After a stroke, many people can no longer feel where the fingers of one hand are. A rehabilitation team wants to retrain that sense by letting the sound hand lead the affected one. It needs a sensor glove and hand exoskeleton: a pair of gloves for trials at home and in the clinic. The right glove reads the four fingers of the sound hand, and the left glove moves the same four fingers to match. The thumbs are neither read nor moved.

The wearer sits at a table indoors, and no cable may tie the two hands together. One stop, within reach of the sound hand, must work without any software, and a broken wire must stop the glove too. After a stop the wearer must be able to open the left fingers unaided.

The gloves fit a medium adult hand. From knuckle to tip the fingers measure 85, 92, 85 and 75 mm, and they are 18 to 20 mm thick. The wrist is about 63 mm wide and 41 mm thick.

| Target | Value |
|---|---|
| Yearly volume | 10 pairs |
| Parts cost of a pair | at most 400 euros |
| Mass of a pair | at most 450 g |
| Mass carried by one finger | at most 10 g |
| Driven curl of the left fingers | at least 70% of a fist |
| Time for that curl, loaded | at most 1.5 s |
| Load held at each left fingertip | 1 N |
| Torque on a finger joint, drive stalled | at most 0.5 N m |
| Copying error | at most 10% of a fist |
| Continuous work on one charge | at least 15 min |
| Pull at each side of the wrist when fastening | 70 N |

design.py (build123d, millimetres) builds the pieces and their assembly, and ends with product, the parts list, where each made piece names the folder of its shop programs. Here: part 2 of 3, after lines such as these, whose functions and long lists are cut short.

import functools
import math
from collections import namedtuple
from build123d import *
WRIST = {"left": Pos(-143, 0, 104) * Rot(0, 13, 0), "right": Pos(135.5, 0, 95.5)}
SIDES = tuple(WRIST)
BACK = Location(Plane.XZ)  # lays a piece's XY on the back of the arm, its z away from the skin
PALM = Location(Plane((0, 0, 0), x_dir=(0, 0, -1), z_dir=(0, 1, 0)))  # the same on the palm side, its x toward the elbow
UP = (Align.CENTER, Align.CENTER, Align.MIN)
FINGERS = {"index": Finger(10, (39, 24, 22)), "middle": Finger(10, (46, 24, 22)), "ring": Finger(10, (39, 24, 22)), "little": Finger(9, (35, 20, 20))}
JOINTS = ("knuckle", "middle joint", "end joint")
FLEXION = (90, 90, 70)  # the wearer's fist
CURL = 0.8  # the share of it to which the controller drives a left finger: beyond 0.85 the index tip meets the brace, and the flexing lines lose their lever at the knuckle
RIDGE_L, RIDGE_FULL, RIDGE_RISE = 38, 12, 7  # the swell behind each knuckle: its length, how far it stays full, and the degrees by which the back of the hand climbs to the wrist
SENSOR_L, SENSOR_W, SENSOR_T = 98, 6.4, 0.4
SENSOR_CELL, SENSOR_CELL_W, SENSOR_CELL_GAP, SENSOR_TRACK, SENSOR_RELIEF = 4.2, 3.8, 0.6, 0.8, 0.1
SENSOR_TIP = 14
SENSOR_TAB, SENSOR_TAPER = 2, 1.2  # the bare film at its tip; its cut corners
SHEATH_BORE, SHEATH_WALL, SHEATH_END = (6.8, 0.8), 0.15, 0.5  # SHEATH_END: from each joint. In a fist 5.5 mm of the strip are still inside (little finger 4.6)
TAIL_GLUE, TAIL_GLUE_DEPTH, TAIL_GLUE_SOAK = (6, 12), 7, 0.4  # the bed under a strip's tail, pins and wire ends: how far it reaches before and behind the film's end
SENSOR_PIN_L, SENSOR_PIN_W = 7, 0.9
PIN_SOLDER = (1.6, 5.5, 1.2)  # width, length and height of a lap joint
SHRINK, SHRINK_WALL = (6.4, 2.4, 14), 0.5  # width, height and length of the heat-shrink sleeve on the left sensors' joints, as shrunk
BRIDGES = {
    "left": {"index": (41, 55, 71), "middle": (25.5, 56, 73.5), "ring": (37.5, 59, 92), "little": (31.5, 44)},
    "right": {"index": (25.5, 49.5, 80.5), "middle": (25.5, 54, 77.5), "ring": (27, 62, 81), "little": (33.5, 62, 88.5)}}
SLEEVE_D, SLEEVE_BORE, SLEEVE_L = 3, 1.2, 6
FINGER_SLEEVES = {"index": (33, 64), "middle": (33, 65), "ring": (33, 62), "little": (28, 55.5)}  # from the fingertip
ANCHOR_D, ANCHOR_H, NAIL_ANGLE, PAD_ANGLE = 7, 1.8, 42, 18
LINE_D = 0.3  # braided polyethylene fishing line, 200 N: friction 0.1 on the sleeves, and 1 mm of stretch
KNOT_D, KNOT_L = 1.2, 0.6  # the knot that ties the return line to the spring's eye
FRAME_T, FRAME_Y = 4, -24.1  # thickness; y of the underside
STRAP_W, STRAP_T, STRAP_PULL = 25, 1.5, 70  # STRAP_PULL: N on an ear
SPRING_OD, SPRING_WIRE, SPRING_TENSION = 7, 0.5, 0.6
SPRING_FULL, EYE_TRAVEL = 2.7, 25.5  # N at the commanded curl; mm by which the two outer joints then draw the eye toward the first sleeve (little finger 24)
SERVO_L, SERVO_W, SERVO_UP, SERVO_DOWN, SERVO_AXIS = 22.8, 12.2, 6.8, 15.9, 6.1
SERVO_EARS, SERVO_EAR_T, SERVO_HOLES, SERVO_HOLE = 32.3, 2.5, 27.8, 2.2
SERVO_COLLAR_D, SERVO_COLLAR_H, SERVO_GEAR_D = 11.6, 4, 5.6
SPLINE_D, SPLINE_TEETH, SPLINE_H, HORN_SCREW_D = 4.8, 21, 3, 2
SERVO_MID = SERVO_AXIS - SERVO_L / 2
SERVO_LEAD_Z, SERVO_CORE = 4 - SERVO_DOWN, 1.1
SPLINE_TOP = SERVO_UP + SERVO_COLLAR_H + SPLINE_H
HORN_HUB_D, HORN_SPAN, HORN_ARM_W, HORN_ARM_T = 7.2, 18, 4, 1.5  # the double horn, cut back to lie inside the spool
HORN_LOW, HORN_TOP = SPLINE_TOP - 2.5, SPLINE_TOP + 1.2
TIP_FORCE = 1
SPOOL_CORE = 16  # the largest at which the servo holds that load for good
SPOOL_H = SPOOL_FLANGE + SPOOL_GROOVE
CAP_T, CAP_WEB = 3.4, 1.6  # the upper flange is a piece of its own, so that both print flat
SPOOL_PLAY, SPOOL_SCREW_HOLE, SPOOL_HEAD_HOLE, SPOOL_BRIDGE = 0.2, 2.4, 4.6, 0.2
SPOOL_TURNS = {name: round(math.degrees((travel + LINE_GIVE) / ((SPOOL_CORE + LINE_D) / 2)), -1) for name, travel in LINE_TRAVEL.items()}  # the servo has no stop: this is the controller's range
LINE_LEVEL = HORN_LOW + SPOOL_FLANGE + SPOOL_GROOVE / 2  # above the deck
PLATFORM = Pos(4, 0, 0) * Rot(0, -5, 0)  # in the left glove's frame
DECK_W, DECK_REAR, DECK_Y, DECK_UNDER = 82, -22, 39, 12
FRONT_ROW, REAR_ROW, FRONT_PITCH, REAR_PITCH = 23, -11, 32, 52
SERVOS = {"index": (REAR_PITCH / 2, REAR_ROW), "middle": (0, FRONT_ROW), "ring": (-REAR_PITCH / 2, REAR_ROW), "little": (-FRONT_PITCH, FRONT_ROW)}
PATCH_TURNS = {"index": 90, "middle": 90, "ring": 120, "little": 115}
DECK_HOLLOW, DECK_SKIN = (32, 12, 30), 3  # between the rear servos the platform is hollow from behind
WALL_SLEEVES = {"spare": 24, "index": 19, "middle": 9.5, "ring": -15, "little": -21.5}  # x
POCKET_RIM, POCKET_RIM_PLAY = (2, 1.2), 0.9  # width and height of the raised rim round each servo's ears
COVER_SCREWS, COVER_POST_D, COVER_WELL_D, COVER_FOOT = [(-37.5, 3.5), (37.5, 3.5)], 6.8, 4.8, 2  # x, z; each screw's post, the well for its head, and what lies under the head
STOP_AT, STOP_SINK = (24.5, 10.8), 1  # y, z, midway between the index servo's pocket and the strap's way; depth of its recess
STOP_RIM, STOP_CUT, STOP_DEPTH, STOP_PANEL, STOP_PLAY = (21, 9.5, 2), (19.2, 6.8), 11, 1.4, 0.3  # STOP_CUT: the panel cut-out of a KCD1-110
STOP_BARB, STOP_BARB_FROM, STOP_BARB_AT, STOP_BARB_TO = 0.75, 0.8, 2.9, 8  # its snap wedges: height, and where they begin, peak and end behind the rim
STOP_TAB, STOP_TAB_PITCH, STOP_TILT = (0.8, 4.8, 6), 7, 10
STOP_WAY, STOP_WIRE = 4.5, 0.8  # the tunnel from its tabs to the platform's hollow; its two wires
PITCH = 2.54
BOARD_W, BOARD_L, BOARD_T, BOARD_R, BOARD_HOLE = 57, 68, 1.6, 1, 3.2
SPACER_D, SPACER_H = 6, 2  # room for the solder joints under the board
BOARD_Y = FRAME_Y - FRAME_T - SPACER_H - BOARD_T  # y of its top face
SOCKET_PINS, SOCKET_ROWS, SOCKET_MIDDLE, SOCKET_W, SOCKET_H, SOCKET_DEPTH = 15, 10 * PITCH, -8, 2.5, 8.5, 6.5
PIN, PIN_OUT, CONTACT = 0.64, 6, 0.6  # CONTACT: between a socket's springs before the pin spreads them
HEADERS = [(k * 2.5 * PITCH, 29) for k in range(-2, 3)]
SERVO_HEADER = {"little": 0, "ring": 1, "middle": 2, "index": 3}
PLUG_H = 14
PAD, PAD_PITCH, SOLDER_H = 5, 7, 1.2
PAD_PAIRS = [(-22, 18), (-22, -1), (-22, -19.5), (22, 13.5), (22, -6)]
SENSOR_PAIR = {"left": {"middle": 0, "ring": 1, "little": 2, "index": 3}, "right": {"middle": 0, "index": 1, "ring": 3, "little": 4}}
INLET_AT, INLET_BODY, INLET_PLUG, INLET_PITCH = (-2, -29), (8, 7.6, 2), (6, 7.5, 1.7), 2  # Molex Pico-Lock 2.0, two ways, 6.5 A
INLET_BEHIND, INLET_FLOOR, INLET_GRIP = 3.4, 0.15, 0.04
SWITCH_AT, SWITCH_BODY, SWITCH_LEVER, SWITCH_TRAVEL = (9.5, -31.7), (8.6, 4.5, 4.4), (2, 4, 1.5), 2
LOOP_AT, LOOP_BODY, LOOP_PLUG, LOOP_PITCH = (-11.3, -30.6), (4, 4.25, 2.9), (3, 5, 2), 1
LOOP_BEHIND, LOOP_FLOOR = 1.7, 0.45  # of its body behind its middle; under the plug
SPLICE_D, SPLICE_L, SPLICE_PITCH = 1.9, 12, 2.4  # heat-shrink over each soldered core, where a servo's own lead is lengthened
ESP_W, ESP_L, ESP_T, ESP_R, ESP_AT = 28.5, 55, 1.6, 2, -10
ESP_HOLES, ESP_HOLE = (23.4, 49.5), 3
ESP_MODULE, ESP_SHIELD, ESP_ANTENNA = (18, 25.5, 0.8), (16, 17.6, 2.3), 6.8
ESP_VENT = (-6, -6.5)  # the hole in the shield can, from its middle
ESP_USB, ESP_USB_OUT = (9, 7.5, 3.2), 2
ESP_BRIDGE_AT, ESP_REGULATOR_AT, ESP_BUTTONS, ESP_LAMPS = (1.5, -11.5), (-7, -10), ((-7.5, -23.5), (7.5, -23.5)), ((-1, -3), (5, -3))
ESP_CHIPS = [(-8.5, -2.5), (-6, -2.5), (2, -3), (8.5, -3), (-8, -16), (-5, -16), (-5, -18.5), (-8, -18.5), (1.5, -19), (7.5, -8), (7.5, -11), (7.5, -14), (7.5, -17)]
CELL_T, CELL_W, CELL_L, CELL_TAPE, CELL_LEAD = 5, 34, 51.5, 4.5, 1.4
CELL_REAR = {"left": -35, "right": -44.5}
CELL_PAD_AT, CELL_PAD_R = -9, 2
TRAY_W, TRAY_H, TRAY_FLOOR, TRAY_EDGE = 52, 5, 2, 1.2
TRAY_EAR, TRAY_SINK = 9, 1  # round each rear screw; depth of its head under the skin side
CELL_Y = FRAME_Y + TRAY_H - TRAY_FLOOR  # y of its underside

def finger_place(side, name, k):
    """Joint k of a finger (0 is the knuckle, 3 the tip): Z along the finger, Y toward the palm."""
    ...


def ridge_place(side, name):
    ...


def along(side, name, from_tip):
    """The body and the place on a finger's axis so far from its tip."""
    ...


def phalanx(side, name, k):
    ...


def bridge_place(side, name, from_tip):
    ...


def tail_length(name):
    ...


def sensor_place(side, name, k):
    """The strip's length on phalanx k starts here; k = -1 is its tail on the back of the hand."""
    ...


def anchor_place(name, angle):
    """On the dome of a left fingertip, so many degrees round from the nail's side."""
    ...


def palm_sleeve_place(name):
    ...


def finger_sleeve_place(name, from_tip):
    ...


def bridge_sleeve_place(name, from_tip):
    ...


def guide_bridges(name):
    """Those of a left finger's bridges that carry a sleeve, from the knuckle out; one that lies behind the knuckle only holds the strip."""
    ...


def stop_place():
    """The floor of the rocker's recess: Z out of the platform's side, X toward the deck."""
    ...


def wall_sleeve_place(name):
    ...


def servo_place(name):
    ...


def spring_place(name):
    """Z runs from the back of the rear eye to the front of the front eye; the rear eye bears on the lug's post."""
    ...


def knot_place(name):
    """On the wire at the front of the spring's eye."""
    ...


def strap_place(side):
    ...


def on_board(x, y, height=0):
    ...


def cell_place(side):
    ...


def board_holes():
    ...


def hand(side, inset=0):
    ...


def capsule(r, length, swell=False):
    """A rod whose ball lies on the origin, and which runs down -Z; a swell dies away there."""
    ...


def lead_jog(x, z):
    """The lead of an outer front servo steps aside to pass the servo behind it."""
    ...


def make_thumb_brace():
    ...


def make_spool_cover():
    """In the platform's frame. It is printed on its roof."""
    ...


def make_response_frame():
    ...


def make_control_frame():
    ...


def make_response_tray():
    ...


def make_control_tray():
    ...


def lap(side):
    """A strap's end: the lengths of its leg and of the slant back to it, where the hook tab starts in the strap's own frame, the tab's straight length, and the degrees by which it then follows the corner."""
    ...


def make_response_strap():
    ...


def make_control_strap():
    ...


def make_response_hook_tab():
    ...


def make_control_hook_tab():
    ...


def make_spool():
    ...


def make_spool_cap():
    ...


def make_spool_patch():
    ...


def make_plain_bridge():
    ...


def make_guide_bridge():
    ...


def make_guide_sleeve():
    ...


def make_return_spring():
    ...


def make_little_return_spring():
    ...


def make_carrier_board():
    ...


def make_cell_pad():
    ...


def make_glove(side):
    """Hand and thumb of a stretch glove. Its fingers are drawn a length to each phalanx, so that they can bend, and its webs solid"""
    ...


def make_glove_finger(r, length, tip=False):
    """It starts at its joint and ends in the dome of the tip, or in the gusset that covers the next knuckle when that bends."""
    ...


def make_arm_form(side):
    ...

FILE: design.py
def make_sensor_length(length, kind):
    """A length of the flex strip with its contact cells and return track; kind is the last word of its name. The strip is drawn a length to each phalanx"""
    printed = length - SENSOR_TAB * (kind == "tip")
    start = SENSOR_TAPER * (kind == "tail")
    cells = max(round((printed - start) / SENSOR_CELL), 1)
    with BuildPart() as strip:
        Box(SENSOR_W, length, SENSOR_T, align=(Align.CENTER, Align.MIN, Align.MIN))
        if kind in ("tail", "tip"):
            chamfer(strip.edges().filter_by(Axis.Z).group_by(Axis.Y)[-(kind == "tip")], SENSOR_TAPER)
        with BuildSketch(Plane.XY.offset(SENSOR_T)):
            with Locations(((SENSOR_W - SENSOR_CELL_W) / 2 - SENSOR_CELL_GAP, (start + printed) / 2)):
                with GridLocations(0, (printed - start) / cells, 1, cells):
                    Rectangle(SENSOR_CELL_W, (printed - start) / cells - SENSOR_CELL_GAP)
            with Locations(((SENSOR_TRACK - SENSOR_W) / 2 + SENSOR_CELL_GAP, (start + printed) / 2)):
                Rectangle(SENSOR_TRACK, printed - start)
        extrude(amount=SENSOR_RELIEF)
    return strip.part


def make_sensor_sheath(finger):
    """A flat, clear tube that holds the strip's free end down on the middle phalanx. Its floor beds into the cloth; z = 0 is the finger's back."""
    width, height = SHEATH_BORE
    with BuildPart() as sheath:
        with BuildSketch(Plane.XZ.offset(-SHEATH_END)):
            with Locations((0, height / 2)):
                RectangleRounded(width + 2 * SHEATH_WALL, height + 2 * SHEATH_WALL, 2 * SHEATH_WALL)
                RectangleRounded(width, height, SHEATH_WALL, mode=Mode.SUBTRACT)
        extrude(amount=2 * SHEATH_END - finger.lengths[1])
    return sheath.part


def make_tail_glue(side, name):
    """The bed of hot-melt glue that fixes a strip's tail to the back of the hand. It also grips the sleeve or the wires' insulation, so that no pull reaches the pins."""
    ahead, behind = TAIL_GLUE
    glove, grip = sensor_place(side, name, -1).inverse(), behind - SENSOR_PIN_L - 1
    cloth = [hand(side, TAIL_GLUE_SOAK), ridge_place(side, name) * capsule(FINGERS[name].r - TAIL_GLUE_SOAK, RIDGE_L, swell=True)]
    with BuildPart() as bed:
        with BuildSketch():
            with Locations((0, (ahead - behind) / 2)):
                RectangleRounded(SENSOR_W, ahead + behind, 2)
        extrude(amount=-TAIL_GLUE_DEPTH)
        if side == "left":
            with Locations((0, 0, -SHRINK_WALL)):
                Box(SENSOR_W, behind, SHRINK_WALL, align=(Align.CENTER, Align.MAX, Align.MIN), mode=Mode.SUBTRACT)
        else:
            with BuildSketch():
                with Locations((0, grip / 2 - behind)):
                    RectangleRounded(SENSOR_W - 0.4, grip - 0.4, 1.7)
            extrude(amount=wire_lift(side))
            with BuildSketch(Plane.XZ.offset(SENSOR_PIN_L)):
                with Locations((0, wire_lift(side))):
                    with GridLocations(PITCH, 0, 2, 1):
                        Circle(SENSOR_WIRE[side][0] / 2 + 0.05)
            extrude(amount=behind, mode=Mode.SUBTRACT)
        for solid in cloth:
            add(glove * solid, mode=Mode.SUBTRACT)
    return bed.part


def wire_lift(side):
    """The wires are soldered on top of the pins."""
    return SENSOR_T + SENSOR_WIRE[side][0] / 2


def make_pin_solder():
    with BuildPart() as joints:
        with Locations((0, -SENSOR_PIN_L, SENSOR_T)):
            with GridLocations(PITCH, 0, 2, 1):
                Box(*PIN_SOLDER, align=(Align.CENTER, Align.MIN, Align.MIN))
        fillet(joints.edges().group_by(Axis.Z)[-1] + joints.edges().filter_by(Axis.Z), PIN_SOLDER[0] / 2 - 0.1)
    return joints.part


def make_sensor_pins():
    with BuildPart() as pins:
        with GridLocations(PITCH, 0, 2, 1):
            Box(SENSOR_PIN_W, SENSOR_PIN_L, SENSOR_T, align=(Align.CENTER, Align.MAX, Align.MIN))
    return pins.part


def make_heat_shrink():
    with BuildPart() as sleeve:
        with BuildSketch(Plane.XZ):
            with Locations((0, SHRINK[1] / 2 - SHRINK_WALL)):
                RectangleRounded(*SHRINK[:2], 2 * SHRINK_WALL)
        extrude(amount=SHRINK[2])
        chamfer(sleeve.faces().filter_by(Axis.Y).edges(), 0.2)
        add(make_sensor_pins(), mode=Mode.SUBTRACT)
        with BuildSketch(Plane.XZ.offset(SENSOR_PIN_L / 2)):
            with Locations((0, wire_lift("left"))):
                with GridLocations(PITCH, 0, 2, 1):
                    Circle(SENSOR_WIRE["left"][0] / 2 + 0.05)
        extrude(amount=SHRINK[2], mode=Mode.SUBTRACT)
    return sleeve.part


def make_line_knot():
    """The return line's end: a turn round the wire of the spring's eye, which lies along X, and the knot that draws it tight."""
    turn = SPRING_WIRE / 2 + LINE_D
    with BuildPart() as knot:
        with Locations((0, 0, turn + KNOT_L)):
            add(capsule(KNOT_D / 2, KNOT_L))
        Cylinder(turn + LINE_D / 2, 2 * LINE_D, rotation=(0, 90, 0))
        Cylinder(SPRING_WIRE / 2 + 0.02, KNOT_D, rotation=(0, 90, 0), mode=Mode.SUBTRACT)
    return knot.part


def make_anchor(r):
    """A drop of hot-melt glue on a fingertip of that radius. Under it the line is knotted through the cloth"""
    edge = math.sqrt(r * r - ANCHOR_D ** 2 / 4) - r
    with BuildPart() as drop:
        with BuildSketch(Plane.XZ):
            with BuildLine():
                Line((0, 0), (0, ANCHOR_H))
                TangentArc((0, ANCHOR_H), (ANCHOR_D / 2, edge), tangent=(1, 0))
                TangentArc((0, 0), (ANCHOR_D / 2, edge), tangent=(1, 0))
            make_face()
        revolve(axis=Axis.Z)
    return drop.part


# ================================================================ Bought pieces: servo

def make_servo_case():
    with BuildPart() as case:
        with Locations((SERVO_MID, 0, -SERVO_DOWN)):
            Box(SERVO_L, SERVO_W, SERVO_UP + SERVO_DOWN, align=UP)
        fillet(case.edges().filter_by(Axis.Z), 0.6)
        for z in (3.5, -10):  # seams between gear cover, body and bottom
            with BuildSketch(Plane.XY.offset(z)):
                with Locations((SERVO_MID, 0)):
                    Rectangle(SERVO_L + 1, SERVO_W + 1)
                    Rectangle(SERVO_L - 0.5, SERVO_W - 0.5, mode=Mode.SUBTRACT)
            extrude(amount=0.25, mode=Mode.SUBTRACT)
        with BuildSketch():
            with Locations((SERVO_MID, 0)):
                RectangleRounded(SERVO_EARS, SERVO_W, 1)
                with GridLocations(SERVO_HOLES, 0, 2, 1):
                    Circle(SERVO_HOLE / 2 + 0.05, mode=Mode.SUBTRACT)
        extrude(amount=SERVO_EAR_T)
        with BuildSketch(Plane.XY.offset(SERVO_UP)):
            Circle(SERVO_COLLAR_D / 2)
            with Locations((-SERVO_COLLAR_D / 2 - 0.8, 0)):
                Circle(SERVO_GEAR_D / 2)
        extrude(amount=SERVO_COLLAR_H)
        with Locations((0, 0, SERVO_UP + SERVO_COLLAR_H)):  # the output's plain bush
            Hole(SPLINE_D / 2 + 0.05, 2)
        with Locations((SERVO_AXIS, 0, SERVO_LEAD_Z)):
            Box(3, 3 * SERVO_CORE + 0.6, SERVO_CORE + 0.6, mode=Mode.SUBTRACT)
    return case.part


def make_servo_output():
    with BuildPart() as output:
        with Locations((0, 0, SPLINE_TOP - SPLINE_H - 2)):
            Cylinder(SPLINE_D / 2, SPLINE_H + 2, align=UP)
        with Locations((0, 0, HORN_LOW)):
            with PolarLocations(SPLINE_D / 2, SPLINE_TEETH):
                Box(0.5, 0.3, SPLINE_H, align=UP, mode=Mode.SUBTRACT)
        with Locations((0, 0, SPLINE_TOP)):
            Hole(HORN_SCREW_D / 2, SPLINE_H + 1.5)
    return output.part


def make_servo_horn():
    with BuildPart() as horn:
        with Locations((0, 0, HORN_LOW)):
            Cylinder(HORN_HUB_D / 2, HORN_TOP - HORN_LOW, align=UP)
        with BuildSketch(Plane.XY.offset(HORN_TOP)):
            SlotOverall(HORN_SPAN, HORN_ARM_W)
        extrude(amount=-HORN_ARM_T)
        with BuildSketch(Plane.XY.offset(HORN_LOW)):
            Circle(SPLINE_D / 2 + 0.02)
            with PolarLocations(SPLINE_D / 2, SPLINE_TEETH):
                Rectangle(0.4, 0.26, mode=Mode.SUBTRACT)
        extrude(amount=SPLINE_TOP - HORN_LOW, mode=Mode.SUBTRACT)
        with Locations((0, 0, HORN_TOP)):
            Hole(SPOOL_SCREW_HOLE / 2)
    return horn.part


# ================================================================ Bought pieces: electrics

def make_socket():
    with BuildPart() as strip:
        Box(SOCKET_W, SOCKET_PINS * PITCH, SOCKET_H, align=UP)
        with BuildSketch(Plane.XY.offset(SOCKET_H)):
            with GridLocations(0, PITCH, 1, SOCKET_PINS):
                Rectangle(CONTACT, CONTACT)
        extrude(amount=-SOCKET_DEPTH, mode=Mode.SUBTRACT)
    return strip.part


def make_header():
    with BuildPart() as bar:
        with BuildSketch() as cells:
            with GridLocations(0, PITCH, 1, 3):
                RectangleRounded(PITCH, PITCH + 0.2, 0.6)
                Rectangle(PIN, PIN, mode=Mode.SUBTRACT)
        extrude(amount=PITCH)
    return bar.part


def make_header_pins():
    with BuildPart() as pins:
        with GridLocations(0, PITCH, 1, 3):
            Box(PIN, PIN, PITCH + PIN_OUT, align=UP)
    return pins.part


def make_servo_plug():
    with BuildPart() as plug:
        Box(PITCH, 3 * PITCH + 0.2, PLUG_H, align=UP)
        chamfer(plug.edges().filter_by(Axis.Z).group_by(Axis.X)[0], 0.5)  # the key of a JR plug
        with GridLocations(0, PITCH, 1, 3):
            Box(CONTACT, CONTACT, PIN_OUT + 0.5, align=UP, mode=Mode.SUBTRACT)
            with Locations((0, 0, PLUG_H)):
                Box(1.7, 1.7, 6, mode=Mode.SUBTRACT)
    return plug.part


def make_battery_socket():
    with BuildPart() as socket:
        with Locations((0, INLET_BEHIND, 0)):
            Box(*INLET_BODY, align=(Align.CENTER, Align.MAX, Align.MIN))
        with Locations((0, 0, INLET_FLOOR)):
            Box(*INLET_PLUG, align=(Align.CENTER, Align.MAX, Align.MIN), mode=Mode.SUBTRACT)
    return socket.part


def make_battery_plug():
    with BuildPart() as plug:
        with Locations((0, 0, INLET_FLOOR + INLET_PLUG[2] / 2)):
            Box(INLET_PLUG[0] + INLET_GRIP, *INLET_PLUG[1:], align=(Align.CENTER, Align.MAX, Align.CENTER))
            with Locations((0, -INLET_PLUG[1], 0)):
                with GridLocations(INLET_PITCH, 0, 2, 1):
                    Box(1.6, 4, 1.5, mode=Mode.SUBTRACT)
    return plug.part


def make_switch():
    """The lever leaves it toward -y. Its pins and legs in the board are left out"""
    with BuildPart() as body:
        Box(*SWITCH_BODY, align=UP)
        with Locations((0, -SWITCH_BODY[1] / 2, SWITCH_BODY[2] / 2)):
            Box(SWITCH_LEVER[0] + SWITCH_TRAVEL + 0.2, 2, SWITCH_LEVER[2] + 0.2, mode=Mode.SUBTRACT)
    return body.part


def make_switch_lever():
    """Drawn at "run"; a push toward +x is "off and charge"."""
    with BuildPart() as lever:
        with Locations((-SWITCH_TRAVEL / 2, 0.95 - SWITCH_BODY[1] / 2, SWITCH_BODY[2] / 2)):
            Box(SWITCH_LEVER[0], SWITCH_LEVER[1] + 0.95, SWITCH_LEVER[2], align=(Align.CENTER, Align.MAX, Align.CENTER))
    return lever.part


def make_stop_housing():
    """z = 0 is the panel's front."""
    length, width, rim = STOP_RIM
    with BuildPart() as housing:
        Box(length, width, rim, align=UP)
        fillet(housing.edges().filter_by(Axis.Z), 1)
        chamfer(housing.faces().sort_by(Axis.Z)[-1].edges(), 0.5)
        Box(STOP_CUT[0] - STOP_PLAY, STOP_CUT[1] - STOP_PLAY, STOP_DEPTH, align=(Align.CENTER, Align.CENTER, Align.MAX))
        with BuildSketch(Plane.XZ):
            end = STOP_CUT[0] / 2 - 0.2
            Polygon((end, -STOP_BARB_FROM), (end, -STOP_BARB_TO), (end + STOP_BARB, -STOP_BARB_AT), align=None)
            mirror(about=Plane.YZ)
        extrude(amount=STOP_CUT[1] / 4, both=True)
        with Locations((0, 0, -4.5)):  # well for the rocker
            Box(STOP_CUT[0] - 2.3, STOP_CUT[1] - 1.2, length, align=UP, mode=Mode.SUBTRACT)
        with Locations((0, 0, rim / 2)):
            Cylinder(0.65, STOP_CUT[1] - 0.4, rotation=(90, 0, 0), mode=Mode.SUBTRACT)
        with Locations((0, 0, -STOP_DEPTH - STOP_TAB[2] / 2)):
            with GridLocations(STOP_TAB_PITCH, 0, 2, 1):
                Box(*STOP_TAB)
    return housing.part


def make_stop_rocker():
    """Drawn at "run": the end toward the deck stands out, and whatever presses it flat stops the glove."""
    r, slope, top = STOP_CUT[0] / 2 - 1.3, math.tan(math.radians(STOP_TILT)), 1.3
    with BuildPart() as rocker:
        with BuildSketch(Plane.XZ):
            with Locations(Location((0, STOP_RIM[2] / 2), STOP_TILT)):
                Circle(r)
                Polygon((0, top), (-r, top + r * slope), (-r, -2), (r, -2), (r, top + r * slope), align=None, mode=Mode.INTERSECT)
        extrude(amount=STOP_CUT[1] / 2 - 0.75, both=True)
        with Locations((0, 0, STOP_RIM[2] / 2)):
            Cylinder(0.6, STOP_CUT[1] - 0.5, rotation=(90, 0, 0))
    return rocker.part


def make_stop_socket():
    with BuildPart() as socket:
        with Locations((0, LOOP_BEHIND, 0)):
            Box(*LOOP_BODY, align=(Align.CENTER, Align.MAX, Align.MIN))
        with Locations((0, 0.5, LOOP_FLOOR)):
            Box(*LOOP_PLUG, align=(Align.CENTER, Align.MAX, Align.MIN), mode=Mode.SUBTRACT)
    return socket.part


def make_stop_plug():
    with BuildPart() as plug:
        with Locations((0, 0.5, LOOP_FLOOR + LOOP_PLUG[2] / 2)):
            Box(LOOP_PLUG[0] + INLET_GRIP, *LOOP_PLUG[1:], align=(Align.CENTER, Align.MAX, Align.CENTER))
            with Locations((0, -LOOP_PLUG[1], 0)):
                Box(LOOP_PITCH + STOP_WIRE + 0.1, 4, STOP_WIRE + 0.1, mode=Mode.SUBTRACT)
    return plug.part


def make_solder_mound():
    with BuildPart() as mound:
        Box(PAD, PAD, SOLDER_H, align=UP)
        fillet(mound.edges().filter_by(Axis.Z), SOLDER_H)
        fillet(mound.edges().group_by(Axis.Z)[-1], SOLDER_H - 0.1)
    return mound.part


def make_lead_splice():
    with BuildPart() as tube:
        Cylinder(SPLICE_D / 2, SPLICE_L)
        Hole(SERVO_CORE / 2 + 0.05)
    return tube.part


def controller_pins():
    return [(x, SOCKET_MIDDLE - ESP_AT + (k - (SOCKET_PINS - 1) / 2) * PITCH) for x in (-SOCKET_ROWS / 2, SOCKET_ROWS / 2) for k in range(SOCKET_PINS)]


def make_controller():
    """The board, its header bars, the radio module's base and the black chips; z = 0 is the board's top."""
    with BuildPart() as board:
        with BuildSketch():
            RectangleRounded(ESP_W, ESP_L, ESP_R)
            with GridLocations(*ESP_HOLES, 2, 2):
                Circle(ESP_HOLE / 2, mode=Mode.SUBTRACT)
        extrude(amount=-ESP_T)
        with Locations((0, SOCKET_MIDDLE - ESP_AT, -ESP_T - PITCH)):
            with GridLocations(SOCKET_ROWS, 0, 2, 1):
                Box(SOCKET_W, SOCKET_PINS * PITCH, PITCH, align=UP)
        with BuildSketch():
            with Locations(*controller_pins()):
                Rectangle(PIN, PIN)
        extrude(amount=-ESP_T - PITCH, mode=Mode.SUBTRACT)
        with Locations((0, (ESP_L - ESP_MODULE[1]) / 2)):
            Box(*ESP_MODULE, align=UP)
        with Locations(ESP_BRIDGE_AT):  # USB bridge, SOIC-16
            Box(3.9, 10, 1.5, align=UP)
        with Locations(ESP_REGULATOR_AT):  # 3.3 V regulator, SOT-223
            Box(6.5, 3.5, 1.6, align=UP)
        with Locations(*ESP_CHIPS):
            Box(1, 1.2, 0.7, align=UP)
    return board.part


def make_controller_metal():
    """Shield can, USB-C shell, buttons, pins and the parts' legs."""
    with BuildPart() as metal:
        with BuildSketch(Plane.XY.offset(ESP_MODULE[2])):
            with Locations((0, (ESP_L - ESP_SHIELD[1]) / 2 - ESP_ANTENNA)):
                RectangleRounded(*ESP_SHIELD[:2], 0.5)
        extrude(amount=ESP_SHIELD[2])
        fillet(metal.edges().group_by(Axis.Z)[-1], 0.3)
        with Locations((0, (ESP_L - ESP_SHIELD[1]) / 2 - ESP_ANTENNA)):
            with Locations((*ESP_VENT, ESP_MODULE[2] + ESP_SHIELD[2])):
                Hole(0.5, 0.5)
            with GridLocations(ESP_MODULE[0] + 0.8, PITCH / 2, 2, 14):
                Box(0.8, 0.8, 0.5, align=UP)
        with Locations((0, ESP_L / 2 - ESP_MODULE[1] - 0.3)):
            with GridLocations(PITCH / 2, 0, 10, 1):
                Box(0.8, 0.6, 0.5, align=UP)
        with BuildSketch(Plane.XZ.offset(ESP_L / 2 + ESP_USB_OUT)):
            with Locations((0, ESP_USB[2] / 2)):
                RectangleRounded(ESP_USB[0], ESP_USB[2], 1.3)
        extrude(amount=-ESP_USB[1])
        with BuildSketch(Plane.XZ.offset(ESP_L / 2 + ESP_USB_OUT)):  # USB-C receptacle, 8.34 x 2.56
            with Locations((0, ESP_USB[2] / 2)):
                SlotOverall(8.34, 2.56)
                Rectangle(6.7, 0.7, mode=Mode.SUBTRACT)
        extrude(amount=-6.2, mode=Mode.SUBTRACT)
        with Locations(*ESP_BUTTONS):
            Box(3.2, 4.2, 1.5, align=UP)
            Cylinder(0.9, 2.2, align=UP)
        with Locations(*controller_pins()):
            Cone(0.9, 0.4, 1, align=UP)
            Box(PIN, PIN, ESP_T + PITCH + PIN_OUT, align=(Align.CENTER, Align.CENTER, Align.MAX))
        with Locations(ESP_BRIDGE_AT):
            with GridLocations(5, PITCH / 2, 2, 8):
                Box(1.1, 0.5, 0.7, align=UP)
        with Locations(ESP_REGULATOR_AT):
            with Locations((0, 2.65)):
                Box(3, 1.8, 0.8, align=UP)
            with Locations((-2.3, -2.65), (0, -2.65), (2.3, -2.65)):
                Box(0.8, 1.8, 0.8, align=UP)
        with Locations(*ESP_CHIPS):
            with GridLocations(1.5, 0, 2, 1):
                Box(0.5, 1.2, 0.7, align=UP)
    return metal.part


def make_lamp():
    with BuildPart() as lamp:
        Box(1.3, 2, 0.9, align=UP)
    return lamp.part


def make_cell():
    with BuildPart() as cell:
        with Locations((0, CELL_TAPE + 4, 0)):
            Box(CELL_W, CELL_L - CELL_TAPE - 4, CELL_T, align=(Align.CENTER, Align.MIN, Align.MIN))
        fillet(cell.edges().filter_by(Axis.Y), 1.5)
        fillet(cell.faces().sort_by(Axis.Y)[-1].edges(), 0.6)
    return cell.part


def make_cell_tape():
    """The protection board at the cell's end, under its tape."""
    with BuildPart() as end:
        Box(CELL_W, CELL_TAPE + 4, CELL_T, align=(Align.CENTER, Align.MIN, Align.MIN))
        fillet(end.edges().filter_by(Axis.Y), 1.5)
        fillet(end.faces().sort_by(Axis.Y)[0].edges(), 1)
    return end.part


# ================================================================ Standard parts

def countersunk_screw(length):  # ISO 10642 M3
    with BuildPart() as screw:
        with BuildSketch(Plane.XZ):
            Polygon((0, 0), (0, -length), (1.5, -length), (1.5, -1.86), (3.36, 0), align=None)
        revolve(axis=Axis.Z)
        with BuildSketch():
            RegularPolygon(1, 6, major_radius=False)
        extrude(amount=-1.3, mode=Mode.SUBTRACT)
    return screw.part


def make_board_screw():
    return countersunk_screw(12)


def make_tray_screw():
    return countersunk_screw(16)


def make_board_spacer():
    with BuildPart() as spacer:
        Cylinder(SPACER_D / 2, SPACER_H, align=UP)
        Hole(BOARD_HOLE / 2)
    return spacer.part


def make_board_nut():  # ISO 10511 M3, with a nylon insert
    with BuildPart() as nut:
        with BuildSketch():
            RegularPolygon(2.75, 6, major_radius=False)
        extrude(amount=2.4)
        Cylinder(2.6, 4, align=UP)
        fillet(nut.edges().sort_by(Axis.Z)[-1], 0.5)
        Hole(1.5)
    return nut.part


def pan_screw(d, length, head_d, head_h):
    with BuildPart() as screw:
        Cylinder(head_d / 2, head_h, align=UP)
        fillet(screw.edges().sort_by(Axis.Z)[-1], head_h / 2)
        Cylinder(d / 2, length, align=(Align.CENTER, Align.CENTER, Align.MAX))
        with Locations((0, 0, head_h)):
            Box(d, 0.5, head_h, mode=Mode.SUBTRACT)
            Box(0.5, d, head_h, mode=Mode.SUBTRACT)
    return screw.part


def make_servo_screw():  # tapping screw 2.2x9.5
    return pan_screw(2.2, 9.5, 4.2, 1.8)


def make_spool_screw():  # ISO 7045 M2x10
    return pan_screw(2, 10, 4, 1.6)


# ================================================================ Lines, wires and leads; a route is x, y, z in its glove's frame

SENSOR_WIRE = {"left": (0.9, "#1c2f8f plastic"), "right": (1.7, "#f2e010 plastic")}
SENSOR_STRAIGHT = {"left": SHRINK[2] + 1, "right": TAIL_GLUE[1] + 0.5}  # how far behind the strip its wires start to bend
SENSOR_ROUTES = {  # to the front pad of the pair, and to the rear one
    "left": {
        "index": ([(8, -24.5, 84), (11.5, -33, 77), (9, -41, 67), (10, -44, 58), (19, -46, 52), (34, -45, 40), (44, -43, 28), (38, -41, 22), (29, -39, 21)],
                  [(11, -24, 85), (18, -30, 76), (29, -41, 60), (41, -47, 39), (47, -47, 26), (40, -45, 20), (29, -40, 17)]),
        "middle": ([(-13, -22, 86), (-17, -23, 79), (-27, -24, 73), (-42, -23.5, 73), (-53, -24, 73), (-55, -32, 70), (-46, -40, 69), (-30, -42, 62), (-20, -43, 49), (-20, -42, 35)],
                   [(-10, -22, 88), (-13, -23, 81), (-22, -24, 77), (-33, -24.5, 76), (-41, -27, 82), (-42, -36, 84), (-35, -41, 80), (-22, -42, 70), (-13, -43, 55), (-16, -44, 42), (-23, -41, 28)]),
        "ring": ([(-27.5, -22, 72), (-32, -22.5, 68), (-40, -23, 68), (-55, -25, 68), (-68, -29, 57), (-72, -35, 37), (-65, -37, 20), (-49, -38, 9), (-35, -37, 6)],
                 [(-24.5, -22.5, 72), (-29, -23.5, 65.5), (-41, -23.5, 65), (-56, -26, 65), (-69, -31, 53), (-74, -37, 33), (-66, -39, 14), (-50, -39, 5), (-34, -37, 3)]),
        "little": ([(-23.5, -22.5, 49.5), (-29, -22.3, 49.5), (-35, -22.5, 52), (-43, -25, 57), (-58, -28, 61), (-69, -35, 54), (-71, -39, 37), (-62, -40, 21), (-47, -41, 8), (-32, -39, -2)],
                   [(-19.5, -23, 49.5), (-23.5, -22.8, 46), (-31, -22.5, 46.5), (-38, -23, 51), (-46, -27, 56), (-58, -30, 59), (-68, -37, 52), (-70, -41, 34), (-59, -42, 18), (-44, -42, 5), (-32, -39, -10)])},
    "right": {
        "index": ([(-42, -25, 101), (-54, -33, 91), (-58, -43, 75), (-53, -50, 57), (-40, -51, 37), (-29, -44, 19)],
                  [(-38, -26, 100), (-50, -34, 89), (-55, -44, 74), (-50, -52, 56), (-38, -53, 35), (-29, -46, 14)]),
        "middle": ([(-24, -26, 104), (-36, -35, 95), (-43, -46, 76), (-42, -53, 57), (-32, -48, 35)],
                   [(-20, -27, 103), (-31, -37, 92), (-37, -48, 74), (-37, -55, 55), (-29, -49, 30)]),
        "ring": ([(14, -27, 100), (26, -37, 88), (34, -47, 72), (33, -53, 55), (30, -48, 33)],
                 [(16.5, -26, 100), (31, -35, 89), (40, -45, 73), (39, -52, 55), (30, -49, 25)]),
        "little": ([(29, -26, 87), (41, -34, 79), (48, -44, 66), (44, -52, 50), (35, -53, 32), (28, -46, 13)],
                   [(31.5, -25, 86), (46, -32, 81), (53, -42, 67), (48, -52, 47), (39, -54, 26), (29, -46, 4)])}}
CORES = ("#6b3a2a plastic", "#d01820 plastic", "#f07820 plastic")  # ground, 5 V, signal
LEAD_LIFT = 8  # above the board, under the controller
LEAD_ROUTES = {  # round the little-finger side of the forearm
    "little": [(-31, 22, -34), (-35, 10, -45), (-35, -4, -50), (-28, -18, -53), (-17, -30, -53), (-10, -39, -46)],
    "ring": [(-22, 25, -38), (-30, 18, -56), (-36, 4, -67), (-33, -13, -70), (-22, -27, -65), (-10, -38, -53)],
    "middle": [(3, 27, -36), (-12, 27, -52), (-30, 19, -66), (-38, 3, -73), (-34, -15, -75), (-21, -29, -69), (-7, -39, -54)],
    "index": [(27, 27, -33), (12, 28, -46), (-10, 29, -58), (-29, 21, -71), (-39, 3, -78), (-34, -17, -79), (-19, -31, -72), (-4, -40, -55)]}
LEAD_SPLICES = {"little": 1, "ring": 1, "middle": 1, "index": 1}  # the leg of its route in which a lead is spliced
LEAD_LANES = {"little": (-9, -8), "ring": (-5.5, -3), "middle": (-2, 3), "index": (1.5, 8)}  # x at the controller's rear and front
LEAD_LOOPS = {  # from under the controller over to the plugs
    "little": [(-11, -42, 21), (-19, -47, 27), (-19, -53, 36), (-13, -59, 38)], "ring": [(-2, -44, 21), (3, -52, 26), (4, -57, 38), (-3, -61, 41)],
    "middle": [(7, -43, 21), (16, -49, 27), (18, -55, 37), (8, -60, 39)], "index": [(12, -41, 21), (22, -45, 26), (24, -51, 35), (14, -57, 39)]}
STOP_ROUTE = [(10, 27, -33), (-5, 27, -44), (-24, 22, -54), (-36, 9, -60), (-37, -8, -62), (-28, -23, -59), (-17, -32, -51), (-11.5, -33.2, -42)]  # among the servo leads
CELL_ROUTES = {"left": [(-2, -23.5, -41), (-2, -28, -45.5), (-2, -32.5, -41.5)],
               "right": [(19, -24, -49), (30, -24.5, -50), (37, -25, -57), (36, -26, -66), (26, -27, -70), (13, -29, -66), (3, -32, -56), (-2, -33, -44)]}
CELL_OUTLET = {"left": -2, "right": 13}


def point(place, *offset):
    return (place * Pos(*offset)).position


def way_of(place, *direction):
    return point(place, *direction) - place.position


def tangents(points, first=None, last=None):
    legs = [(b - a).normalized() for a, b in zip(points, points[1:])]
    return [first or legs[0], *((a + b).normalized() for a, b in zip(legs, legs[1:])), last or legs[-1]]


def cable(side, d, finish, points, ways, bodies=None):
    return {"d": d, "finish": finish, "through": [[body, list(point(WRIST[side], *p)), list(way_of(WRIST[side], *w))] for body, p, w in zip(bodies or ["wrists"] * len(points), points, ways)]}


def taut_line(corners, wound=(), ease=1.2):
    """Fishing line that runs straight from corner to corner; a corner is a body and a point."""
    bodies, points, ways = ([stop[k] for stop in wound] for k in range(3))
    for k, ((body_a, a), (body_b, b)) in enumerate(zip(corners, corners[1:])):
        way = (b - a).normalized()
        bodies += [body_a, body_b]
        points += [a + way * ease * (k > 0), b - way * ease * (k < len(corners) - 2)]
        ways += [way, way]
    return cable("left", LINE_D, "#8fa3b0 plastic", points, ways, bodies)


def through_sleeve(body, place):
    return [(body, point(place, 0, 0, z)) for z in (-SLEEVE_L / 2, SLEEVE_L / 2)]

def flexing_line(name):
    """From the drum through the wall's, the palm's and the finger's sleeves to the pad. One spare turn stays on the drum; half of it is drawn"""
    core, servo = (SPOOL_CORE + LINE_D) / 2, servo_place(name) * Pos(0, 0, LINE_LEVEL)
    corners = [("wrists", point(servo, 0, -core, 0))]
    corners += through_sleeve("wrists", wall_sleeve_place(name)) + through_sleeve("wrists", palm_sleeve_place(name))
    for from_tip in FINGER_SLEEVES[name][::-1]:
        corners += through_sleeve(along("left", name, from_tip)[0], finger_sleeve_place(name, from_tip))
    wound = [(f"{name} spool", point(servo, 0, core, 0), way_of(servo, 1, 0, 0)), ("wrists", point(servo, core, 0, 0), way_of(servo, 0, -1, 0))]
    return taut_line(corners + [(phalanx("left", name, 2), point(anchor_place(name, 180 - PAD_ANGLE), 0, 0, ANCHOR_H - LINE_D))], wound)


def return_line(name):
    """One line from its knot on the spring's eye through the sleeves and over the strip's tip to the nail. All three joints get the same pull: 15 to 22 N mm each on a straight finger."""
    tip = phalanx("left", name, 2)
    corners = [(phalanx("left", name, 0), point(knot_place(name), 0, 0, KNOT_D))]
    for from_tip in guide_bridges(name):
        corners += through_sleeve(along("left", name, from_tip)[0], bridge_sleeve_place(name, from_tip))
    return taut_line(corners + [(tip, point(sensor_place("left", name, 2), 0, SENSOR_TIP + 0.5, SENSOR_T + LINE_D)), (tip, point(anchor_place(name, NAIL_ANGLE), 0, 0, ANCHOR_H))])


def sensor_wires(side, name):
    (d, finish), tail = SENSOR_WIRE[side], sensor_place(side, name, -1)
    x, z = PAD_PAIRS[SENSOR_PAIR[side][name]]
    for i, route in zip((-1, 1), SENSOR_ROUTES[side][name]):
        lift, pad_z, back = wire_lift(side), z - i * PAD_PITCH / 2, way_of(tail, 0, -1, 0)
        start = [point(tail, i * PITCH / 2, 1 - SENSOR_PIN_L, SENSOR_T), point(tail, i * PITCH / 2, -SENSOR_STRAIGHT[side], lift)]
        points = [*start, *map(Vector, route), Vector(x, BOARD_Y - d / 2, pad_z)]
        ways = tangents(points, back)
        yield cable(side, d, finish, points, [back, back, *ways[2:]])


def splice_place(name):
    """The middle of a lead's three splices: Z along them, X across."""
    k = LEAD_SPLICES[name]
    a, b = (Vector(p) for p in LEAD_ROUTES[name][k:k + 2])
    middle = (a + b) / 2
    return Location(Plane(middle, x_dir=(b - a).cross(Vector(middle.X / 2, middle.Y, 0)), z_dir=b - a))


def servo_lead(name):
    """Three cores side by side, from the servo to its plug. Beside the forearm they fan out to the splices, where the servo's own lead is soldered to a second one of 250 mm with its plug."""
    (x, z), (rear_lane, front_lane), (plug_x, plug_z) = SERVOS[name], LEAD_LANES[name], HEADERS[SERVO_HEADER[name]]
    level, jog, lift, top = DECK_Y + SERVO_LEAD_Z, lead_jog(x, z), BOARD_Y - LEAD_LIFT, BOARD_Y - PITCH - PLUG_H
    groove = [(x, level, z - SERVO_AXIS + 1), *([(x + jog, level, z - SERVO_AXIS - 10)] * (z == FRONT_ROW)), (x + jog, level, DECK_REAR - 1)]
    under = [(rear_lane, lift, ESP_AT - ESP_L / 2), (front_lane, lift, ESP_AT + ESP_L / 2 - 4)]
    points = [point(PLATFORM, *p) for p in groove] + [Vector(p) for p in LEAD_ROUTES[name] + under + LEAD_LOOPS[name] + [(plug_x, top - 6, plug_z), (plug_x, top + 1, plug_z)]]
    ways = tangents(points, last=Vector(0, 1, 0))
    for k in range(len(groove)):
        ways[k] = way_of(PLATFORM, 0, 0, -1)
    ways[-2], flat = ways[-1], len(groove) + len(LEAD_ROUTES[name])
    ways[flat] = ways[flat + 1] = Vector(0, 0, 1)
    across = []
    for k, (p, way) in enumerate(zip(points[:-2], ways)):
        facing = Vector(0, p.Y, 0) if k < len(groove) or k >= flat else Vector(p.X / 2, p.Y, 0)
        across.append((way.cross(facing) if k < flat + 2 else across[-1] - way * across[-1].dot(way)).normalized())
    across += [Vector(0, 0, math.copysign(1, across[-1].Z) * spread) for spread in (1.5, PITCH / SERVO_CORE)]
    splice, first = splice_place(name), len(groove) + LEAD_SPLICES[name]
    for k, end in ((first, -1), (first + 1, 1)):
        points[k], ways[k], across[k] = point(splice, 0, 0, end * (SPLICE_L / 2 + 1)), way_of(splice, 0, 0, 1), way_of(splice, SPLICE_PITCH / SERVO_CORE, 0, 0)
    for i, finish in zip((-1, 0, 1), CORES if across[-1].Z < 0 else CORES[::-1]):
        yield cable("left", SERVO_CORE, finish, [p + a * i * SERVO_CORE for p, a in zip(points, across)], ways)


def loop_pole(i, out):
    """A wire of the stop's plug, so far outside it."""
    return point(on_board(*LOOP_AT), i * LOOP_PITCH / 2, 0.5 - LOOP_PLUG[1] - out, LOOP_FLOOR + LOOP_PLUG[2] / 2)


def stop_wires():
    """From the rocker's tabs, where they are soldered, through the platform's hollow and round the forearm to the left board; and the link in the right board's plug."""
    inward, tunnel, level = way_of(stop_place(), 0, 0, -1), DECK_HOLLOW[0] / 2 - STOP_WAY / 2, STOP_AT[0] + STOP_WAY / 2
    for i, finish in zip((-1, 1), CORES):
        tab = point(stop_place(), i * STOP_TAB_PITCH / 2, 1, -STOP_DEPTH - STOP_TAB[2])
        inside = [point(PLATFORM, *p) for p in ((tunnel + 3, level + i - 1, STOP_AT[1] + 0.5), (tunnel, level + i, STOP_AT[1] - 4), (tunnel - 4, level + i, DECK_REAR))]
        points = [tab, *inside, *(Vector(p) + Vector(0, 0, i * LOOP_PITCH / 2) for p in STOP_ROUTE[:-1]), Vector(STOP_ROUTE[-1]) + Vector(i * LOOP_PITCH / 2, 0, 0), loop_pole(i, -1)]
        yield cable("left", STOP_WIRE, finish, points, tangents(points, inward, Vector(0, 0, 1)))
    reach = 3 * STOP_WIRE
    link = [loop_pole(-1, -1), loop_pole(-2 * reach / LOOP_PITCH, 2 * reach), loop_pole(0, 3 * reach), loop_pole(2 * reach / LOOP_PITCH, 2 * reach), loop_pole(1, -1)]
    yield cable("right", STOP_WIRE, "black plastic", link, [Vector(way) for way in ((0, 0, -1), (0, 0, -1), (1, 0, 0), (0, 0, 1), (0, 0, 1))])


def cell_leads(side):
    plug = point(on_board(*INLET_AT), 0, 1 - INLET_PLUG[1], INLET_FLOOR + INLET_PLUG[2] / 2)
    points = [Vector(CELL_OUTLET[side], CELL_Y - CELL_T / 2, CELL_REAR[side]), *map(Vector, CELL_ROUTES[side]), plug]
    ways = tangents(points, Vector(0, 0, -1), Vector(0, 0, 1))
    across = [Vector(1, 0, 0) if side == "left" else way.cross(Vector(0, -1, 0)).normalized() for way in ways]
    for i, finish in ((-1, "#c8102e plastic"), (1, "black plastic")):
        yield cable(side, CELL_LEAD, finish, [p + a * i * INLET_PITCH / 2 for p, a in zip(points, across)], ways)


# ================================================================ Where every copy goes

PLACES, BODIES, JOINS, STEPS_OF = {}, {"wrists": []}, [], {}
GLOVE_FINGERS = {name: tuple(f"Glove {kind}{part}" for kind, part in zip(kinds, ("finger base", "finger middle", "fingertip")))
                 for name, kinds in {"index": ("", "", ""), "middle": ("long ", "", ""), "ring": ("", "", ""), "little": ("little ",) * 3}.items()}
SENSOR_LENGTHS, SENSORS, SPRING_COPIES = {}, {}, {}


def put(piece, side, place, body="wrists", step=None, to=(), by="glue"):
    """Notes a copy: its place, its body, its step of assembly and what it is joined to. Gives the copy's name."""
    PLACES.setdefault(piece, []).append(WRIST[side] * place)
    copy = f"{piece}-{len(PLACES[piece])}"
    BODIES.setdefault(body, []).append(copy)
    STEPS_OF.setdefault((side, step or piece), []).append(copy)
    JOINS.extend([copy, other, by] for other in to)
    return copy


def lay_wrist(side, kind):
    put(f"{kind} frame", side, Pos(0, FRAME_Y, 0) * BACK, step="Frame")
    put(f"{kind} tray", side, Pos(0, FRAME_Y, 0) * BACK, step="Tray")
    band = put(f"{kind} strap", side, strap_place(side), step="Strap")
    for turn in (0, 180):
        put(f"{kind} hook tab", side, strap_place(side) * Rot(0, turn, 0) * Pos(*lap(side).start) * Rot(0, 0, -90) * Pos(0, -STRAP_T / 2), step="Hook tab", to=[band], by="sew")
    board = put("Carrier board", side, on_board(0, 0, -BOARD_T))
    for x, z in board_holes():
        put("Board screw" if z > 0 else "Tray screw", side, Pos(x, FRAME_Y + (TRAY_H - TRAY_SINK) * (z < 0), z) * PALM, step="Board screw")
        put("Board spacer", side, on_board(x, z, -BOARD_T - SPACER_H))
        put("Board nut", side, on_board(x, z))
    for x, z in PAD_PAIRS:
        for i in (-1, 1):
            put("Solder mound", side, on_board(x, z + i * PAD_PITCH / 2), to=[board], by="solder")
    put("Switch", side, on_board(*SWITCH_AT), to=[board], by="solder")
    put("Switch lever", side, on_board(*SWITCH_AT), f"{side} switch", "Switch")
    sockets = [put("Controller socket", side, on_board(i * SOCKET_ROWS / 2, SOCKET_MIDDLE), to=[board], by="solder") for i in (-1, 1)]
    for k, at in enumerate(HEADERS):
        put("Servo header", side, on_board(*at))
        pins = put("Servo header pins", side, on_board(*at), step="Servo header", to=[board], by="solder")
        if side == "left" and k in SERVO_HEADER.values():
            put("Servo plug", side, on_board(*at, PITCH), to=[pins], by="press")
    socket = put("Battery socket", side, on_board(*INLET_AT), to=[board], by="solder")
    put("Battery plug", side, on_board(*INLET_AT), to=[socket], by="press")
    socket = put("Stop socket", side, on_board(*LOOP_AT), to=[board], by="solder")
    put("Stop plug", side, on_board(*LOOP_AT), to=[socket], by="press")
    controller = on_board(0, ESP_AT, SOCKET_H + PITCH + ESP_T)
    module = put("Controller", side, controller)
    put("Controller metal", side, controller, step="Controller", to=sockets, by="press")
    for lamp, at in zip(("Controller red lamp", "Controller blue lamp"), ESP_LAMPS):
        put(lamp, side, controller * Pos(*at), step="Controller", to=[module], by="solder")
    pad = put("Cell pad", side, Pos(0, CELL_Y - CELL_T, CELL_PAD_AT) * BACK, to=[board])
    cell = put("Cell", side, cell_place(side), to=[pad])
    put("Cell tape", side, cell_place(side), step="Cell", to=[cell])


def lay_hand(side):
    put(f"{side.title()} arm form", side, Location(), step="Form")
    cloth = {"wrists": put(f"{side.title()} glove", side, Location(), step="Glove")}
    for name, (r, lengths) in FINGERS.items():
        size = "little " * (name == "little")
        kinds = [f"{'long ' * (name == 'middle')}{size}base", f"{size}middle"]
        strips = [*zip((f"Sensor {kind}" for kind in kinds), lengths), (f"Sensor {side} tip", SENSOR_TIP), (f"Sensor {side} {'short ' * (name == 'middle')}{size}tail", tail_length(name))]
        SENSOR_LENGTHS.update(strips)
        # the strip is one film, glued at its tail only; its other lengths slide, and are drawn riding on their phalanges
        middle, tip = phalanx(side, name, 1), phalanx(side, name, 2)
        for k in range(3):
            body = phalanx(side, name, k)
            cloth[body] = put(GLOVE_FINGERS[name][k], side, finger_place(side, name, k), body, "Glove")
            SENSORS[body] = put(strips[k][0], side, sensor_place(side, name, k), step=f"{name} sensor")
        put(f"{size}sensor sheath".capitalize(), side, sensor_place(side, name, 1), middle, "Sheath", [cloth[middle]])
        tail = put(strips[3][0], side, sensor_place(side, name, -1), step=f"{name} sensor")
        pins = put("Sensor pins", side, sensor_place(side, name, -1), step=f"{name} sensor")
        put(f"{side.title()} {name} tail glue", side, sensor_place(side, name, -1), step="Tail glue", to=[cloth["wrists"], tail])
        if side == "right":
            put("Pin solder", side, sensor_place(side, name, -1), to=[pins], by="solder")
        for from_tip in BRIDGES[side][name]:
            body, guide = along(side, name, from_tip)[0], side == "left" and from_tip in guide_bridges(name)
            seat = put("Guide bridge" if guide else "Plain bridge", side, bridge_place(side, name, from_tip), body, "Bridge", [cloth[body]])
            if guide:
                put("Guide sleeve", side, bridge_sleeve_place(name, from_tip), body, "Back sleeve", [seat])
        if side == "left":
            put("Heat shrink", side, sensor_place(side, name, -1), to=[pins], by="crimp")
            for from_tip in FINGER_SLEEVES[name]:
                body = along(side, name, from_tip)[0]
                put("Guide sleeve", side, finger_sleeve_place(name, from_tip), body, "Palm sleeve", [cloth[body]])
            put("Guide sleeve", side, palm_sleeve_place(name), step="Palm sleeve", to=["Thumb brace-1" if name == "index" else cloth["wrists"]])
            for angle in (NAIL_ANGLE, 180 - PAD_ANGLE):
                put(f"{size}line anchor".capitalize(), side, anchor_place(name, angle), tip, "Anchor", [cloth[tip]])


def lay_drives():
    brace = put("Thumb brace", "left", PLATFORM)
    for name in WALL_SLEEVES:
        put("Guide sleeve", "left", wall_sleeve_place(name), step="Wall sleeve", to=[brace])
    put("Stop housing", "left", stop_place(), step="Stop", to=[brace], by="snap")
    put("Stop rocker", "left", stop_place(), "stop", "Stop")
    for name in FINGERS:
        servo, spool = servo_place(name), f"{name} spool"
        put("Servo case", "left", servo, step=f"{name} servo")
        put("Servo output", "left", servo, spool, f"{name} servo")
        put("Servo screw", "left", servo * Pos(SERVO_MID - SERVO_HOLES / 2, 0, SERVO_EAR_T))  # the pocket takes torque and pull, the screw keeps the servo in
        put("Servo horn", "left", servo, spool)
        put("Spool", "left", servo * Pos(0, 0, HORN_LOW), spool)
        cap = put("Spool cap", "left", servo * Pos(0, 0, HORN_LOW + SPOOL_H), spool)
        put("Spool screw", "left", servo * Pos(0, 0, HORN_LOW + SPOOL_H + CAP_WEB), spool)
        put("Spool patch", "left", servo * Pos(0, 0, HORN_LOW + SPOOL_H + CAP_T) * Rot(0, 0, PATCH_TURNS[name]), spool, to=[cap])
        SPRING_COPIES[name] = put("Little return spring" if name == "little" else "Return spring", "left", spring_place(name), step="Return spring")
        put("Line knot", "left", knot_place(name), phalanx("left", name, 0))
        for i in (-1, 0, 1):
            put("Lead splice", "left", splice_place(name) * Pos(i * SPLICE_PITCH, 0, 0))
    put("Spool cover", "left", PLATFORM)
    for x, z in COVER_SCREWS:
        put("Servo screw", "left", PLATFORM * Pos(x, DECK_Y + POCKET_RIM[1] + COVER_FOOT, z) * PALM, step="Cover screw")


def step(side, name, *way, travel=30, **words):
    return {"put": STEPS_OF[side, name], **({"from": list(way_of(WRIST[side], *way)), "travel": travel} if way else {}), **words}


def assembly_order(side):
    back, palm, left = (0, -1, 0), (0, 1, 0), side == "left"
    headers = STEPS_OF[side, "Servo header"]
    board = [step(side, "Carrier board"), step(side, "Controller socket", *back),
             *({**step(side, "Servo header", *back), "put": headers[k:k + 2]} for k in range(0, len(headers), 2)), step(side, "Battery socket", *back), step(side, "Switch", *back),
             step(side, "Stop socket", *back), step(side, "Solder mound", in_place="poured")]
    unit = [step(side, "Tray"), step(side, "Cell", *back), step(side, "Frame", *back), step(side, "Board screw", *palm), step(side, "Board spacer", *back), step(side, "Cell pad", *back),
            {"group": f"{side} board", "steps": board}, {"put": [f"@{side} board"], "from": list(way_of(WRIST[side], *back)), "travel": 30}, step(side, "Board nut", *back),
            step(side, "Battery plug", 0, 0, -1), step(side, "Stop plug", 0, 0, -1), *([step(side, "Servo plug", *back)] if left else []), step(side, "Controller", *back)]
    # the order is that of dressing the wearer: bridges, sleeves and anchors are fixed beforehand, and the strap is threaded through the brace off the arm
    order = [step(side, "Glove", along=STEPS_OF[side, "Form"][0])]
    order += [step(side, "Sheath", *back), step(side, "Bridge", *back), *(step(side, f"{name} sensor", in_place="threaded") for name in FINGERS),
              step(side, "Heat shrink", in_place="threaded") if left else step(side, "Pin solder", in_place="poured"), step(side, "Tail glue", in_place="poured")]
    if left:
        platform = [step(side, "Thumb brace"), step(side, "Wall sleeve", *palm), step(side, "Stop", *way_of(stop_place(), 0, 0, 1)), *(step(side, f"{name} servo", *palm) for name in FINGERS),
                    *(step(side, name, *palm) for name in ("Servo screw", "Servo horn", "Spool", "Spool cap", "Spool screw", "Spool patch"))]
        order += [step(side, "Back sleeve", *back), {"group": "servo platform", "steps": platform},
                  {"put": ["@servo platform"], "from": list(way_of(WRIST[side], 1, 1, 0.5)), "travel": 80}, step(side, "Palm sleeve", *palm), step(side, "Anchor", in_place="poured")]
    order += [{"group": f"{side} wrist unit", "steps": unit}, {"put": [f"@{side} wrist unit"], "from": list(back), "travel": 40},
              {"group": f"{side} strap", "steps": [step(side, "Strap"), step(side, "Hook tab", in_place="threaded")]}, {"put": [f"@{side} strap"], "in_place": "threaded"}]
    if left:
        order += [step(side, "Return spring", in_place="opened"), step(side, "Line knot", in_place="tied"), step(side, "Lead splice", in_place="threaded"),
                  step(side, "Spool cover", *palm), step(side, "Cover screw", *palm)]
    return order


def finger_joints(side):
    """The pivots are the wearer's joints, and the wearer moves the right ones. Glove and strip only bend over them, and the strip's length is named for both"""
    for name in FINGERS:
        for k, joint in enumerate(JOINTS):
            place = WRIST[side] * finger_place(side, name, k)
            yield {"name": f"{side} {name} {joint}", "type": "hinge", "on": phalanx(side, name, k - 1) if k else "wrists", "moves": phalanx(side, name, k),
                   "at": list(place.position), "axis": list(way_of(place, -1, 0, 0)), "range": [0, FLEXION[k]],
                   "flexes": SENSORS[phalanx(side, name, k)], **({"holds_by": "hand"} if side == "right" else {})}


def knuckle_load(name):
    """In N mm at the knuckle, what the commanded curl asks besides the spring's stretch over the knuckle: the fingertip's load at all three joints, and the eye's travel."""
    lengths = FINGERS[name].lengths
    work = sum(TIP_FORCE * sum(lengths[k:]) * math.radians(CURL * angle) for k, angle in enumerate(FLEXION)) + SPRING_FULL * EYE_TRAVEL
    return round(work / math.radians(CURL * FLEXION[0]))


def curl(share, *names):
    """The wearer bends these right fingers by a share of their range, and the spools make the left ones follow."""
    return {**{f"right {name} {joint}": share * FLEXION[k] for name in names for k, joint in enumerate(JOINTS)}, **{f"{name} spool": share / CURL * SPOOL_TURNS[name] for name in names}}


if __name__ == "__main__":
    for side, kind in zip(SIDES, ("Response", "Control")):
        lay_wrist(side, kind)
        lay_hand(side)
    lay_drives()

    def copies(piece, shape):
        return [place * shape for place in PLACES[piece]]

    def strips(piece):
        return copies(piece, make_sensor_length(SENSOR_LENGTHS[piece], piece.split()[-1]))

    def tail_glue(side, name):
        return copies(f"{side.title()} {name} tail glue", make_tail_glue(side, name))

    usual, long, little = FINGERS["index"], FINGERS["middle"], FINGERS["little"]
    assembly = Compound(children=[
        *copies("Thumb brace", make_thumb_brace()),  # Thumb brace
        *copies("Response frame", make_response_frame()),  # Response frame
        *copies("Control frame", make_control_frame()),  # Control frame
        *copies("Response tray", make_response_tray()),  # Response tray
        *copies("Control tray", make_control_tray()),  # Control tray
        *copies("Response strap", make_response_strap()),  # Response strap
        *copies("Control strap", make_control_strap()),  # Control strap
        *copies("Response hook tab", make_response_hook_tab()),  # Response hook tab
        *copies("Control hook tab", make_control_hook_tab()),  # Control hook tab
        *copies("Spool", make_spool()),  # Spool
        *copies("Spool cap", make_spool_cap()),  # Spool cap
        *copies("Spool patch", make_spool_patch()),  # Spool patch
        *copies("Spool cover", make_spool_cover()),  # Spool cover
        *copies("Guide bridge", make_guide_bridge()),  # Guide bridge
        *copies("Plain bridge", make_plain_bridge()),  # Plain bridge
        *copies("Guide sleeve", make_guide_sleeve()),  # Guide sleeve
        *copies("Return spring", make_return_spring()),  # Return spring
        *copies("Little return spring", make_little_return_spring()),  # Little return spring
        *copies("Carrier board", make_carrier_board()),  # Carrier board
        *copies("Cell pad", make_cell_pad()),  # Cell pad
        *copies("Left arm form", make_arm_form("left")),  # Left arm form
        *copies("Right arm form", make_arm_form("right")),  # Right arm form
        *copies("Left glove", make_glove("left")),  # Left glove
        *copies("Right glove", make_glove("right")),  # Right glove
        *copies("Glove finger base", make_glove_finger(usual.r, usual.lengths[0])),  # Glove finger base
        *copies("Glove long finger base", make_glove_finger(long.r, long.lengths[0])),  # Glove long finger base
        *copies("Glove finger middle", make_glove_finger(usual.r, usual.lengths[1])),  # Glove finger middle
        *copies("Glove fingertip", make_glove_finger(usual.r, usual.lengths[2], tip=True)),  # Glove fingertip
        *copies("Glove little finger base", make_glove_finger(little.r, little.lengths[0])),  # Glove little finger base
        *copies("Glove little finger middle", make_glove_finger(little.r, little.lengths[1])),  # Glove little finger middle
        *copies("Glove little fingertip", make_glove_finger(little.r, little.lengths[2], tip=True)),  # Glove little fingertip
        *strips("Sensor base"),  # Sensor base
        *strips("Sensor long base"),  # Sensor long base
        *strips("Sensor little base"),  # Sensor little base
        *strips("Sensor middle"),  # Sensor middle
        *strips("Sensor little middle"),  # Sensor little middle
        *strips("Sensor left tip"),  # Sensor left tip
        *strips("Sensor right tip"),  # Sensor right tip
        *strips("Sensor left tail"),  # Sensor left tail
        *strips("Sensor left short tail"),  # Sensor left short tail
        *strips("Sensor left little tail"),  # Sensor left little tail
        *strips("Sensor right tail"),  # Sensor right tail
        *strips("Sensor right short tail"),  # Sensor right short tail
        *strips("Sensor right little tail"),  # Sensor right little tail
        *copies("Sensor pins", make_sensor_pins()),  # Sensor pins
        *copies("Pin solder", make_pin_solder()),  # Pin solder
        *copies("Sensor sheath", make_sensor_sheath(usual)),  # Sensor sheath
        *copies("Little sensor sheath", make_sensor_sheath(little)),  # Little sensor sheath
        *tail_glue("left", "index"),  # Left index tail glue
        *tail_glue("left", "middle"),  # Left middle tail glue
        *tail_glue("left", "ring"),  # Left ring tail glue
        *tail_glue("left", "little"),  # Left little tail glue
        *tail_glue("right", "index"),  # Right index tail glue
        *tail_glue("right", "middle"),  # Right middle tail glue
        *tail_glue("right", "ring"),  # Right ring tail glue
        *tail_glue("right", "little"),  # Right little tail glue
        *copies("Heat shrink", make_heat_shrink()),  # Heat shrink
        *copies("Line knot", make_line_knot()),  # Line knot
        *copies("Line anchor", make_anchor(usual.r)),  # Line anchor
        *copies("Little line anchor", make_anchor(little.r)),  # Little line anchor
        *copies("Servo case", make_servo_case()),  # Servo case
        *copies("Servo output", make_servo_output()),  # Servo output
        *copies("Servo horn", make_servo_horn()),  # Servo horn
        *copies("Servo plug", make_servo_plug()),  # Servo plug
        *copies("Lead splice", make_lead_splice()),  # Lead splice
        *copies("Servo header", make_header()),  # Servo header
        *copies("Servo header pins", make_header_pins()),  # Servo header pins
        *copies("Controller socket", make_socket()),  # Controller socket
        *copies("Controller", make_controller()),  # Controller
        *copies("Controller metal", make_controller_metal()),  # Controller metal
        *copies("Controller red lamp", make_lamp()),  # Controller red lamp
        *copies("Controller blue lamp", make_lamp()),  # Controller blue lamp
        *copies("Battery socket", make_battery_socket()),  # Battery socket
        *copies("Battery plug", make_battery_plug()),  # Battery plug
